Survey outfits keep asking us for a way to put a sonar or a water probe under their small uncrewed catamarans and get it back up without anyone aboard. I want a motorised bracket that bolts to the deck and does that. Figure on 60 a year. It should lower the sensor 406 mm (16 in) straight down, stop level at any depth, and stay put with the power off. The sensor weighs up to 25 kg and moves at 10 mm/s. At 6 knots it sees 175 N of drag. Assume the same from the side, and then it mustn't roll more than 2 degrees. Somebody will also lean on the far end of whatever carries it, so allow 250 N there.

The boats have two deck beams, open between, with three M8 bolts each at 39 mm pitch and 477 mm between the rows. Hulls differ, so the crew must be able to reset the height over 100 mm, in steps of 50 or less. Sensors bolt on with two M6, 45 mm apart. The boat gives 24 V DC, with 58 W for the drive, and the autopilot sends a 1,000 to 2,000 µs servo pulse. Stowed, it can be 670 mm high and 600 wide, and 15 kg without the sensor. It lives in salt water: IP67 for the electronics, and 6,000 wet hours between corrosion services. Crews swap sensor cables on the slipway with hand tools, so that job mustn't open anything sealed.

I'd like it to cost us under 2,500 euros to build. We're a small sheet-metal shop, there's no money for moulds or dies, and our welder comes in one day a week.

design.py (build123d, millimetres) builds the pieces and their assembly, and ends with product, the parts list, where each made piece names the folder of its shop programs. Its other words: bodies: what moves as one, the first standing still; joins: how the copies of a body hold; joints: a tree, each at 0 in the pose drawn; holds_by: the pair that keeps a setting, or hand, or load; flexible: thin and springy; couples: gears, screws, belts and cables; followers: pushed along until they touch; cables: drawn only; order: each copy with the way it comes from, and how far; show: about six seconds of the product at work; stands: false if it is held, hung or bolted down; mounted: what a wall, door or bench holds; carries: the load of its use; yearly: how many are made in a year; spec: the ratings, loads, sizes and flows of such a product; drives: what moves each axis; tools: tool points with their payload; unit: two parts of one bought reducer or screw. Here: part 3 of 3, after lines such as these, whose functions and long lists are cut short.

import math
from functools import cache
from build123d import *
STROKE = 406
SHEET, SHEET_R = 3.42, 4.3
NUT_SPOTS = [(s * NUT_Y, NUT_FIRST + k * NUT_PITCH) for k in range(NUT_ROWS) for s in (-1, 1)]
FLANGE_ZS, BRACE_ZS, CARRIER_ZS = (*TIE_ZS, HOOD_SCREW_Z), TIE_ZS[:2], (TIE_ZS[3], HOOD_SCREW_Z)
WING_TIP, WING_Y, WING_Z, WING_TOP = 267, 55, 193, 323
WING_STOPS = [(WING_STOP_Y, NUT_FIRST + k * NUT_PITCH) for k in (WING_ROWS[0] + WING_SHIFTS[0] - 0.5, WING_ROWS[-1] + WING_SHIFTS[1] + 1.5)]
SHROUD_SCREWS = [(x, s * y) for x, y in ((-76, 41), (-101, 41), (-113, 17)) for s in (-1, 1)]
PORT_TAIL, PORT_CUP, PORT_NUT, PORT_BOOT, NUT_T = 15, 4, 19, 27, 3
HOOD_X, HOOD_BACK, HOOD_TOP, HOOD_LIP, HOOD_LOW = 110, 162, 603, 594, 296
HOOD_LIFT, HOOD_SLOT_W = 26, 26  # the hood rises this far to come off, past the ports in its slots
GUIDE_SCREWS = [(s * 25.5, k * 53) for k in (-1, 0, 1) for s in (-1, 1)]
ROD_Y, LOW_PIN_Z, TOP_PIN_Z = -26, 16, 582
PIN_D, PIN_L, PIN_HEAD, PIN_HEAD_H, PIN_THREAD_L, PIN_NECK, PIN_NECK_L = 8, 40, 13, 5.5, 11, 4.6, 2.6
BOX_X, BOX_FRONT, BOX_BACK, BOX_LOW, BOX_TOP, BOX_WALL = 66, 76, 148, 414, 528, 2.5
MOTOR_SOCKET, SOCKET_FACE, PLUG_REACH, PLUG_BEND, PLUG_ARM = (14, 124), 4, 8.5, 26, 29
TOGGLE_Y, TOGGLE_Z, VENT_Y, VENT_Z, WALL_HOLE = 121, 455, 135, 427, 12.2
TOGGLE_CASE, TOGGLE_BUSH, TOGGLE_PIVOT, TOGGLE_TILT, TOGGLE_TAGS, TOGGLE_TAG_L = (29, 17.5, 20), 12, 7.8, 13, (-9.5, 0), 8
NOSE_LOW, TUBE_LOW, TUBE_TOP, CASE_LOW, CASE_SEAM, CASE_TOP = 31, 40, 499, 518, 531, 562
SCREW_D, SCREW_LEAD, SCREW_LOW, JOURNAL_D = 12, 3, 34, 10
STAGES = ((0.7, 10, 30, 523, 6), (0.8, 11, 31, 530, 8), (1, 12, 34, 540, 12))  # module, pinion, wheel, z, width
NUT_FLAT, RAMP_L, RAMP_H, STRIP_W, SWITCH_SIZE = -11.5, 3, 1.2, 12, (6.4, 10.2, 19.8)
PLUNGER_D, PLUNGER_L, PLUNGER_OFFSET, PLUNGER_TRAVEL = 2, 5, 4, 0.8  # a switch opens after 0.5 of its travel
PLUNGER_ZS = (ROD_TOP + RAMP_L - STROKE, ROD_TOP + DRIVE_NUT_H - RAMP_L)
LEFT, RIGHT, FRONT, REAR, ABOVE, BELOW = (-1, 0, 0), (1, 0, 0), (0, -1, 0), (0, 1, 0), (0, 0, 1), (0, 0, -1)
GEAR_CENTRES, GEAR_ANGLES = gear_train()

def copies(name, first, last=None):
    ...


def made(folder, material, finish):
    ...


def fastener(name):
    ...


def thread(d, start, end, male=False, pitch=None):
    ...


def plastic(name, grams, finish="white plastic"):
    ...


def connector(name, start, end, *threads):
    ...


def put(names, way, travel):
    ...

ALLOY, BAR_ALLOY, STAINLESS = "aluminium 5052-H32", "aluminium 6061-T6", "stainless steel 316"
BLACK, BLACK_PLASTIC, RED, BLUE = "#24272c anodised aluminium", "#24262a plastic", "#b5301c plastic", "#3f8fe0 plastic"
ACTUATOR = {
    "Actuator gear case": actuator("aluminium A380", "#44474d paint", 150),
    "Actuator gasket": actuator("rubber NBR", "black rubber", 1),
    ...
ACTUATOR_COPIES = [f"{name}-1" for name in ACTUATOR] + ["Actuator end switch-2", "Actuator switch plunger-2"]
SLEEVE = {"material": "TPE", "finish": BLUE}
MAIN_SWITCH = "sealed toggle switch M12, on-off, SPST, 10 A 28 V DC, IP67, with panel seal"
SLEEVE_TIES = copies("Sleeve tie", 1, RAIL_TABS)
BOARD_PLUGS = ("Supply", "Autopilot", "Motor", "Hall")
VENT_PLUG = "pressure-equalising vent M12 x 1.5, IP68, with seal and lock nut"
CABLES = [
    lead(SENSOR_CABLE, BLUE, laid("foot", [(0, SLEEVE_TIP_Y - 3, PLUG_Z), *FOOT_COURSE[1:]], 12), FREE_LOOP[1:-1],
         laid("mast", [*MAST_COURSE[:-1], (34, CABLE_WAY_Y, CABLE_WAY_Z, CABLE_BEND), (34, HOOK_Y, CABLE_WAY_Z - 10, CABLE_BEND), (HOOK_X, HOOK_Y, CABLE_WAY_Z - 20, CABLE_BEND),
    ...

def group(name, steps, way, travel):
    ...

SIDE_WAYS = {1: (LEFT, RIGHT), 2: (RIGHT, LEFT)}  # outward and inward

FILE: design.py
CLINCHED = {"Clinch nut": len(NUT_SPOTS), "Guide standoff": len(GUIDE_SCREWS), "Wing stop": len(WING_STOPS), "Front clinch nut": len(FLANGE_ZS), "Rear clinch nut": len(BRACE_ZS + CARRIER_ZS)}  # in each channel, after anodising


def per_side(name, n, count):
    return copies(name, (n - 1) * count + 1, n * count)


def channel_steps(n):
    out, inward = SIDE_WAYS[n]
    steps = [{"put": [f"Mast channel-{n}"]}, *[put(per_side(name, n, count), way, 12) for (name, count), way in zip(CLINCHED.items(), (inward, inward, inward, REAR, FRONT))]]
    return [*group(f"channel {n}", steps, out, 40), put(per_side("Block screw, thread lock", n, 2), out, 30)]


def slide_steps(n):
    out = SIDE_WAYS[n][0]
    saddle = [{"put": ["Cable saddle-1"]}, put(["Saddle insert-1"], RIGHT, 10), put(["Cable rail-1"], RIGHT, 30), put(["Saddle screw, nylon patch-1"], RIGHT, 15)]
    return [put([f"Guide liner-{n}"], out, 60), put([f"Slide bar-{n}"], out, 40), put(per_side("Bar screw, thread lock", n, 2), out, 40),
            put([f"Guide-{n}"], out, 40), put(per_side("Guide washer", n, 6), out, 10), put(per_side("Guide screw, thread lock", n, 6), out, 30), put([f"Bar clamp-{n}", f"Bar clamp-{n + 2}"], out, 30),
            *(group("rail", saddle, out, 40) if n == 1 else [put([f"Cable rail-{n}"], out, 40)]), put(per_side("Rail screw, thread lock", n, 4), out, 40)]


def wing_steps(n):
    out = SIDE_WAYS[n][0]
    steps = [{"put": [f"Shroud-{n}"]}, put(per_side("Shroud insert", n, 6), ABOVE, 10), put([f"Wing-{n}"], ABOVE, 20), put(per_side("Shroud screw, nylon patch", n, 6), ABOVE, 15)]
    return [*group(f"wing {n}", steps, out, 80), put(per_side("Wing screw, thread lock", n, 6), out, 15)]


BOX_STEPS = [  # wired and closed on the bench; connectors and switch come with their leads and plugs on
    {"put": ["Electronics box-1"]}, put(copies("Box insert", 1, 4), FRONT, 10), put(copies("Box insert", 5, 8) + copies("Board insert", 1, 4), ABOVE, 60),
    put(["Vent-1"], LEFT, 30), {"put": ["Vent nut-1"], "path": [[45, 0, 0], [0, 0, 120]]},
    {"put": ["Main switch-1", "Main switch lever-1"], "path": [[14, 0, 0], [26, 0, 5], [0, 0, 110]]}, {"put": ["Switch nut-1"], "path": [[-11, 0, 0], [-29, 0, -6]]},
    {"put": ["Connector nut-1"], "path": [[0, -30, 0], [0, 0, 110]]}, put(["Drive connector-1"], REAR, 30),
    *group("board", [{"put": ["Driver board-1"]}, put([f"{name} header-1" for name in BOARD_PLUGS], ABOVE, 15)], ABOVE, 60), put(copies("Board screw, nylon patch", 1, 4), ABOVE, 60),
    put(["Lid gasket-1"], ABOVE, 15), put([f"{name} plug-1" for name in BOARD_PLUGS], ABOVE, 60),
    *group("lid", [{"put": ["Box lid-1"]}, put(["Motor socket-1"], ABOVE, 25), put(["Connector nut-3"], BELOW, 25)], ABOVE, 30), put(copies("Box screw, nylon patch", 5, 8), ABOVE, 15),
]
LOOM_STEPS = [
    *[{"put": [f"{name} sleeve-1"], "in_place": "threaded"} for name in ("Foot", "Mast")], put(["Sensor plug-1"], FRONT, 15), {"put": SLEEVE_TIES, "in_place": "tied"},
    *[{"put": [f"{name} clip-1"], "in_place": "opened"} for name in ("Sleeve", "Plug")],
    put(copies("Foot screw, thread lock", 9, 10), BELOW, 20), put(copies("Clip washer", 1, 2), ABOVE, 10), put(copies("Clip nut, thread lock", 1, 2), ABOVE, 10),
    {"put": ["Sensor connector-1"], "path": [[0, -25, 0], [0, 0, -70]]}, put(["Connector nut-2"], REAR, 25), put(["Motor cable plug-1"], ABOVE, 12),
]
ORDER = [
    {"put": ACTUATOR_COPIES}, put(["Top block-1"], ABOVE, 40), put(["Actuator pin-1"], LEFT, 80), put(["Foot block-1"], BELOW, 40), put(["Actuator pin-2"], RIGHT, 80),
    put(["Anode-1"], ABOVE, 20), put(["Anode screw, nylon patch-1"], ABOVE, 20),
    *channel_steps(1), *channel_steps(2), put(["Cable mouth-1"], FRONT, 30), put(copies("Mouth screw, thread lock", 1, 2), FRONT, 20),
    *group("front plate", [{"put": ["Front plate-1"]}, put(copies("Clamp base", 1, 2), FRONT, 10), put(copies("Ear washer", 1, 4), REAR, 5), put(copies("Ear screw, thread lock", 1, 4), REAR, 15)], FRONT, 30),
    put(copies("Plate screw, thread lock", 1, 10), FRONT, 15), put(["Rear brace-1"], REAR, 30), put(copies("Rear screw, thread lock", 1, 4), REAR, 15),
    *group("carrier", [{"put": ["Carrier-1"]}, put(copies("Hood standoff", 1, 4), FRONT, 10), put(copies("Clamp base", 3, 4), LEFT, 10), put(copies("Base screw, thread lock", 1, 4), RIGHT, 15),
                       {"group": "box", "steps": BOX_STEPS}, {"put": ["@box"], "path": [[8, 1, 0], [0, 0, 190]]}, put(copies("Box screw, nylon patch", 1, 4), FRONT, 15)], REAR, 30),
    put(copies("Rear screw, thread lock", 5, 8), REAR, 15), *slide_steps(1), *slide_steps(2), put(["Foot-1"], BELOW, 30), put(copies("Foot screw, thread lock", 1, 8), BELOW, 20),
    *LOOM_STEPS,
    put(copies("Clamp cap", 1, 2), FRONT, 20), put(copies("Cap screw, thread lock", 1, 4), FRONT, 20), put(copies("Clamp cap", 3, 4), LEFT, 20), put(copies("Cap screw, thread lock", 5, 8), LEFT, 20),
    *wing_steps(1), *wing_steps(2), put(["Edge trim-1"], ABOVE, 12), put(["Hood buffer-1"], REAR, 10),
    {"group": "hood", "steps": [{"put": ["Hood skirt-1"]}, put(["Hood top-1"], ABOVE, 20)]}, {"put": ["@hood"], "path": [[0, 0, HOOD_LIFT], [0, 260, 0]]},
    put(copies("Hood front screw, thread lock", 1, 2), FRONT, 15), put(copies("Hood screw, thread lock", 1, 4), REAR, 15),
]

product = {
    "name": "Motorized sensor deployment bracket for a survey boat",
    "yearly": 60,
    "pieces": {
        "Mast channel": made("mast_channel", ALLOY, BLACK),

        "Top block": made("top_block", BAR_ALLOY, BLACK),
        "Cable mouth": made("cable_mouth", "PA12", BLACK_PLASTIC),
        "Front plate": made("front_plate", ALLOY, BLACK),
        "Rear brace": made("rear_brace", ALLOY, BLACK),
        "Carrier": made("carrier", ALLOY, BLACK),
        "Wing": made("wing", ALLOY, BLACK),
        "Shroud": made("shroud", "ASA", BLACK_PLASTIC),
        "Hood top": made("hood_top", ALLOY, BLACK),
        "Hood skirt": made("hood_skirt", ALLOY, BLACK),
        "Hood buffer": made("hood_buffer", "silicone", RED),
        "Guide liner": made("guide_liner", "acetal (POM)", BLACK_PLASTIC),
        "Guide": made("guide", "acetal (POM)", BLACK_PLASTIC),
        "Slide bar": made("slide_bar", STAINLESS, "blackened steel"),
        "Bar clamp": made("bar_clamp", BAR_ALLOY, BLACK),
        "Cable rail": made("cable_rail", STAINLESS, "blackened steel"),  # steel like its bar, so that the two grow alike
        "Cable saddle": made("cable_saddle", "PA12", BLACK_PLASTIC),
        "Foot block": made("foot_block", BAR_ALLOY, BLACK),
        "Foot": made("foot", ALLOY, BLACK),
        "Clamp base": made("clamp_base", ALLOY, BLACK),
        "Clamp cap": made("clamp_cap", "PA12", "#33363b plastic"),
        "Electronics box": made("electronics_box", "PA12", "#24262a paint"),
        "Lid gasket": made("lid_gasket", "foam", RED),
        "Box lid": made("box_lid", ALLOY, BLACK),
        "Driver board": made("driver_board", "FR4", "green"),
        **ACTUATOR,
        "Actuator pin": {**fastener("shoulder screw 8 x 40, M6, ISO 7379, A4-70 stainless, thread lock"), "grams": 23, "threads": [thread(6, (0, 0, -PIN_NECK_L), (0, 0, -PIN_THREAD_L), True)]},
        "Clinch nut": fastener("CLINCH M5"),
        "Front clinch nut": fastener("CLINCH M5"),
        "Rear clinch nut": fastener("CLINCH M5"),
        "Guide standoff": fastener("STANDOFF M5x14"),
        "Wing stop": fastener("STANDOFF M4x6"),
        "Hood standoff": fastener("STANDOFF M4x6"),
        "Block screw, thread lock": fastener("ISO7380 M6x16"),
        "Mouth screw, thread lock": fastener("ISO7380 M4x10"),
        "Plate screw, thread lock": fastener("ISO10642 M5x12"),
        "Rear screw, thread lock": fastener("ISO7380 M5x10"),
        "Wing screw, thread lock": fastener("ISO4762 M5x10"),
        "Shroud screw, nylon patch": fastener("ISO4762 M4x10"),
        "Hood front screw, thread lock": fastener("ISO7380 M5x8"),
        "Hood screw, thread lock": fastener("ISO7380 M4x8"),
        "Guide screw, thread lock": fastener("ISO7380 M5x12"),
        "Guide washer": fastener("ISO7089 M5"),
        "Anode screw, nylon patch": fastener("ISO4762 M5x10"),
        "Clip washer": fastener("ISO7089 M4"),
        "Clip nut, thread lock": fastener("ISO4032 M4"),
        "Bar screw, thread lock": fastener("ISO10642 M6x20"),
        "Rail screw, thread lock": fastener("ISO7380 M5x20"),
        "Saddle screw, nylon patch": fastener("ISO7380 M4x8"),
        "Foot screw, thread lock": fastener("ISO10642 M4x12"),
        "Base screw, thread lock": fastener("ISO7380 M4x8"),
        "Ear screw, thread lock": fastener("ISO7380 M4x10"),
        "Ear washer": fastener("ISO7089 M4"),
        "Cap screw, thread lock": fastener("ISO4762 M3x10"),
        "Box screw, nylon patch": fastener("ISO7380 M4x10"),
        "Board screw, nylon patch": fastener("ISO4762 M3x6"),
        "Shroud insert": fastener("INSERT M4x6"),
        "Saddle insert": fastener("INSERT M4x6"),
        "Box insert": fastener("INSERT M4x6"),
        "Board insert": {"bought": "INSERT M3x4"},
        "Anode": {"bought": "sacrificial disc anode 50 x 10, aluminium-zinc-indium, MIL-DTL-24779", "material": "aluminium", "finish": "aluminium", "grams": 48},
        "Edge trim": {"bought": "edge trim for 3.5 mm sheet, EPDM with adhesive lining, 90 long", "material": "rubber EPDM", "finish": "black rubber", "grams": 3},
        "Sleeve clip": {**plastic("nylon P-clip 8 mm, 10 wide, M4, black", 0.75, "black plastic"), "flexible": True},
        "Plug clip": {**plastic("nylon P-clip 13 mm, 12 wide, M5, black", 1.43, "black plastic"), "flexible": True},
        "Sleeve tie": {**plastic("cable tie 2.5 x 100, nylon, 80 N, UV stable", 0.2, "black plastic"), "flexible": True},
        # The sleeve is one length of 1.4 m: these two fixed runs and the loop between them, which stands under cables
        "Foot sleeve": {"bought": "ribbed cable sleeve 9 x 6, UV stable, 0.8 m", **SLEEVE, "grams": 22},
        "Mast sleeve": {"bought": "ribbed cable sleeve 9 x 6, UV stable, 0.25 m", **SLEEVE, "grams": 7},
        "Sensor plug": {"bought": "subsea wet-mate cable socket 13 mm with locking ring, 4 poles, 50 V 5 A, IP68 for continuous immersion to 300 m", "material": "TPU", "finish": BLUE, "grams": 12},
        "Sensor connector": connector("M12 B-coded panel plug, 5 pins, 60 V 4 A, IP67, moulded on 1.8 m of high-flex PUR cable 4.5 mm, bend radius 18", -SHEET, 4),
        "Drive connector": connector("M12 A-coded panel plug, 5 pins, 60 V 4 A, IP67, with seal and leads", 0, -PORT_TAIL),
        "Motor socket": connector("M12 A-coded panel socket, 8 pins, 30 V 2 A, IP67, with seal and leads", 0, -PORT_TAIL, thread(12, (0, 0, SOCKET_FACE), (0, 0, -5), pitch=1)),
        "Motor cable plug": {**plastic("circular cable plug M12 A, 8 pins, angled, 30 V, 2 A, IP67", 23, "black plastic"), "threads": [thread(12, (0, 0, 0), (0, 0, PLUG_REACH), True, 1)]},
        "Main switch": {"bought": MAIN_SWITCH, "material": STAINLESS, "finish": "stainless steel", "grams": 19, "threads": [thread(12, (0, 0, 0), (0, 0, TOGGLE_BUSH), True, 1)]},
        "Main switch lever": {"bought": MAIN_SWITCH, "material": STAINLESS, "finish": "stainless steel", "grams": 5},
        "Switch nut": {"bought": "panel nut M12 x 1", "material": STAINLESS, "finish": "stainless steel", "grams": 1.4, "threads": [thread(12, (0, 0, 0), (0, 0, NUT_T), pitch=1)]},
        "Connector nut": {"bought": "lock nut M16 x 1.5", "material": STAINLESS, "finish": "stainless steel", "grams": 3, "threads": [thread(16, (0, 0, 0), (0, 0, 3), pitch=1.5)]},
        "Vent": {"bought": VENT_PLUG, "material": "PA6", "finish": "black plastic", "grams": 3, "threads": [thread(12, (0, 0, 0), (0, 0, -9), True)]},
        "Vent nut": {"bought": "lock nut M12 x 1.5", "material": "PA6", "finish": "black plastic", "grams": 1, "threads": [thread(12, (0, 0, 0), (0, 0, 3))]},
        "Supply header": plastic("XT30 board plug XT30UPB-M, 15 A", 1, "yellow plastic"),
        "Supply plug": plastic("XT30 cable socket XT30U-F, 15 A", 1, "yellow plastic"),
        "Autopilot header": plastic("JST XH header B3B-XH-A, 3 A", 0.3),
        "Autopilot plug": plastic("JST XH plug XHP-3, 3 A", 0.3),
        "Motor header": plastic("JST VH header B2P-VH, 10 A", 0.6),
        "Motor plug": plastic("JST VH plug VHR-2N, 10 A", 0.8),
        "Hall header": plastic("JST XH header B4B-XH-A, 3 A", 0.4),
        "Hall plug": plastic("JST XH plug XHP-4, 3 A", 0.4),
    },
    "bodies": {
        "mast": [],
        "foot": ["Foot-1", "Foot block-1", *copies("Cable rail", 1, 2), "Cable saddle-1", "Saddle insert-1", "Saddle screw, nylon patch-1", "Foot sleeve-1", *SLEEVE_TIES, "Sensor plug-1", "Actuator rod-1", "Actuator drive nut-1", "Actuator pin-2",
                 *copies("Slide bar", 1, 2), *copies("Bar clamp", 1, 4), *copies("Bar screw, thread lock", 1, 4), *copies("Rail screw, thread lock", 1, 8), *copies("Foot screw, thread lock", 1, 10),
                 "Anode-1", "Anode screw, nylon patch-1", "Sleeve clip-1", "Plug clip-1", *copies("Clip washer", 1, 2), *copies("Clip nut, thread lock", 1, 2)],
        "lead screw": ["Actuator lead screw-1", "Actuator bearing inner ring-1"],
        "second gear": ["Actuator second gear-1"],
        "first gear": ["Actuator first gear-1"],
        "rotor": ["Actuator motor rotor-1"],
        "lower plunger": ["Actuator switch plunger-1"],
        "upper plunger": ["Actuator switch plunger-2"],
        "switch lever": ["Main switch lever-1"],
    },
    "joins": [
        *[[copy, f"Mast channel-{n}", "press"] for name, count in CLINCHED.items() for n in (1, 2) for copy in per_side(name, n, count)],
        *[[name, "Carrier-1", "press"] for name in copies("Hood standoff", 1, 4)],
        # The knurled inserts are melted in with a hot tip, not pressed cold
        *[[name, f"Shroud-{1 + k // len(SHROUD_SCREWS)}", "press"] for k, name in enumerate(copies("Shroud insert", 1, 2 * len(SHROUD_SCREWS)))],
        *[[name, "Electronics box-1", "press"] for name in copies("Box insert", 1, 8) + copies("Board insert", 1, 4)],
        ["Saddle insert-1", "Cable saddle-1", "press"],
        ["Hood top-1", "Hood skirt-1", "weld"],  # TIG with 5356 filler, which anodises alike, dressed flush
        *[[f"{name} header-1", "Driver board-1", "solder"] for name in BOARD_PLUGS],
        *[[f"{name} plug-1", f"{name} header-1", "press"] for name in BOARD_PLUGS],  # the plugs latch, and come out by hand
        ["Sleeve clip-1", "Foot sleeve-1", "clamp"], ["Plug clip-1", "Sensor plug-1", "clamp"], ["Edge trim-1", "Wing-1", "glue"],
        *[[name, other, "tie"] for name in SLEEVE_TIES for other in ("Foot sleeve-1", "Cable rail-1")],
        ["Sensor plug-1", "Foot sleeve-1", "press"],  # stretched over its barb
        ["Actuator Hall encoder-1", "Actuator cover-1", "glue"],
        *[[name, "Actuator switch strip-1", "solder"] for name in copies("Actuator end switch", 1, 2)],
    ],
    "joints": [
        {"name": "lift", "type": "slide", "on": "mast", "moves": "foot", "at": [0, ROD_Y, LOW_PIN_Z], "axis": [0, 0, -1], "range": [0, STROKE],
         "holds_by": ["Actuator drive nut-1", "Actuator lead screw-1"]},  # the lead screw locks itself
        *[{"name": name, "type": "hinge", "on": "mast", "moves": name, "at": [x, y + ROD_Y, CASE_SEAM], "axis": [0, 0, 1]}
          for name, (x, y) in zip(("rotor", "first gear", "second gear", "lead screw"), GEAR_CENTRES)],
        *[{"name": name, "type": "slide", "on": "mast", "moves": name, "at": [0, ROD_Y + NUT_FLAT, z], "axis": list(FRONT), "range": travel}
          for name, z, travel in zip(("lower plunger", "upper plunger"), PLUNGER_ZS, ([0, PLUNGER_TRAVEL], [-PLUNGER_TRAVEL, 0]))],
        {"name": "main switch", "type": "hinge", "on": "mast", "moves": "switch lever", "at": [BOX_WALL - BOX_X - TOGGLE_PIVOT, TOGGLE_Y, TOGGLE_Z], "axis": list(REAR), "range": [0, 2 * TOGGLE_TILT],
         "holds_by": ["Main switch lever-1", "Main switch-1"]},
    ],
    "followers": [{"joint": name, "between": [f"Actuator switch plunger-{k}", "Actuator drive nut-1"], "toward": -1} for k, name in enumerate(("lower plunger", "upper plunger"), 1)],
    "couples": [
        {"follows": "lead screw", "drive": "lift", "ratio": 360 / SCREW_LEAD, "between": ["Actuator lead screw-1", "Actuator drive nut-1"], "unit": True},
        {"follows": "second gear", "drive": "lead screw", "ratio": -STAGES[2][2] / STAGES[2][1], "between": ["Actuator second gear-1", "Actuator lead screw-1"]},
        {"follows": "first gear", "drive": "second gear", "ratio": -STAGES[1][2] / STAGES[1][1], "between": ["Actuator first gear-1", "Actuator second gear-1"]},
        {"follows": "rotor", "drive": "first gear", "ratio": -STAGES[0][2] / STAGES[0][1], "between": ["Actuator motor rotor-1", "Actuator first gear-1"]},
    ],
    "drives": [{"joint": "lift", "by": ["Actuator motor stator-1", "Actuator motor rotor-1"], "rated": 1080, "peak": 1080, "speed": 10, "brake": False}],
    "tools": [{"on": "Foot-1", "at": [0, -132, 0], "payload_kg": 25}],
    # 24 V, 2.2 A at most, from the boat's regulated rail through its emergency contactor, which cuts the drive: drive connector pins 1, 3, main switch, J1, 4 A fuse in clips, H-bridge DRV8874 (6 A).
    # The motor idles at 0.3 A and gives 570 N for each ampere more. The bridge limits raising to 2.2 A (1080 N) and lowering to 1.2 A (500 N), where the controller brakes it.
    # The lowering limit overcomes the guides' friction at 6 knots with a sensor that has no weight in water, and keeps the drive from folding the foot when it touches down.
    # 3.3 V, 20 mA, from an LM2936 on the board: the controller ATtiny814 and the Hall encoder. The controller takes its firmware, which is no part of this design, at the UPDI pad.
    # Motor (24 V, 2.4 A) and the two end switches in series with it, each bridged by a diode: H-bridge, J3, motor socket pins 1 to 4 (two a lead), actuator cable.
    # Hall encoder: controller inputs, J4, motor socket pins 5 to 8, actuator cable.
    # Autopilot: servo pulse in (3.3 or 5 V), position pulse out (3.3 V) and signal ground, drive connector pins 2, 4, 5 to J2; the drive stops when the pulse is lost.
    # Sensor (24 V 1 A, fused on the boat; RS-485): one unbroken cable from the sensor connector, past the box and through the sleeve to the plug on the foot. There is no brake: the lead screw locks itself.
    "cables": CABLES,
    "order": ORDER,
    "spec": {"grams": 12000, "volts": 24, "watts": 58, "ip": 67, "size": [2 * WING_TIP, None, HOOD_TOP],
             "work": [{"drive": "lift", "by": "motor", "out": "lift", "travel": STROKE, "newtons": 820, "rated": 1080}],  # payload, foot and the guides' friction at 6 knots
             "loads": [{"on": "Foot-1", "newtons": 175, "way": way, "at": [0, -50, 0]} for way in ([0, 1, 0], [1, 0, 0])]},  # a sonar's drag at 6 knots, and as much abeam
    "carries": [{"on": ["Foot-1"], "newtons": 250}],
    "show": [{"move": {"lift": STROKE}, "seconds": 2.6}, {"move": {"lift": STROKE / 2}, "seconds": 1.6}, {"move": {"lift": 0}, "seconds": 1.8}],
    "stands": False,
    "mounted": copies("Wing", 1, 2),
}
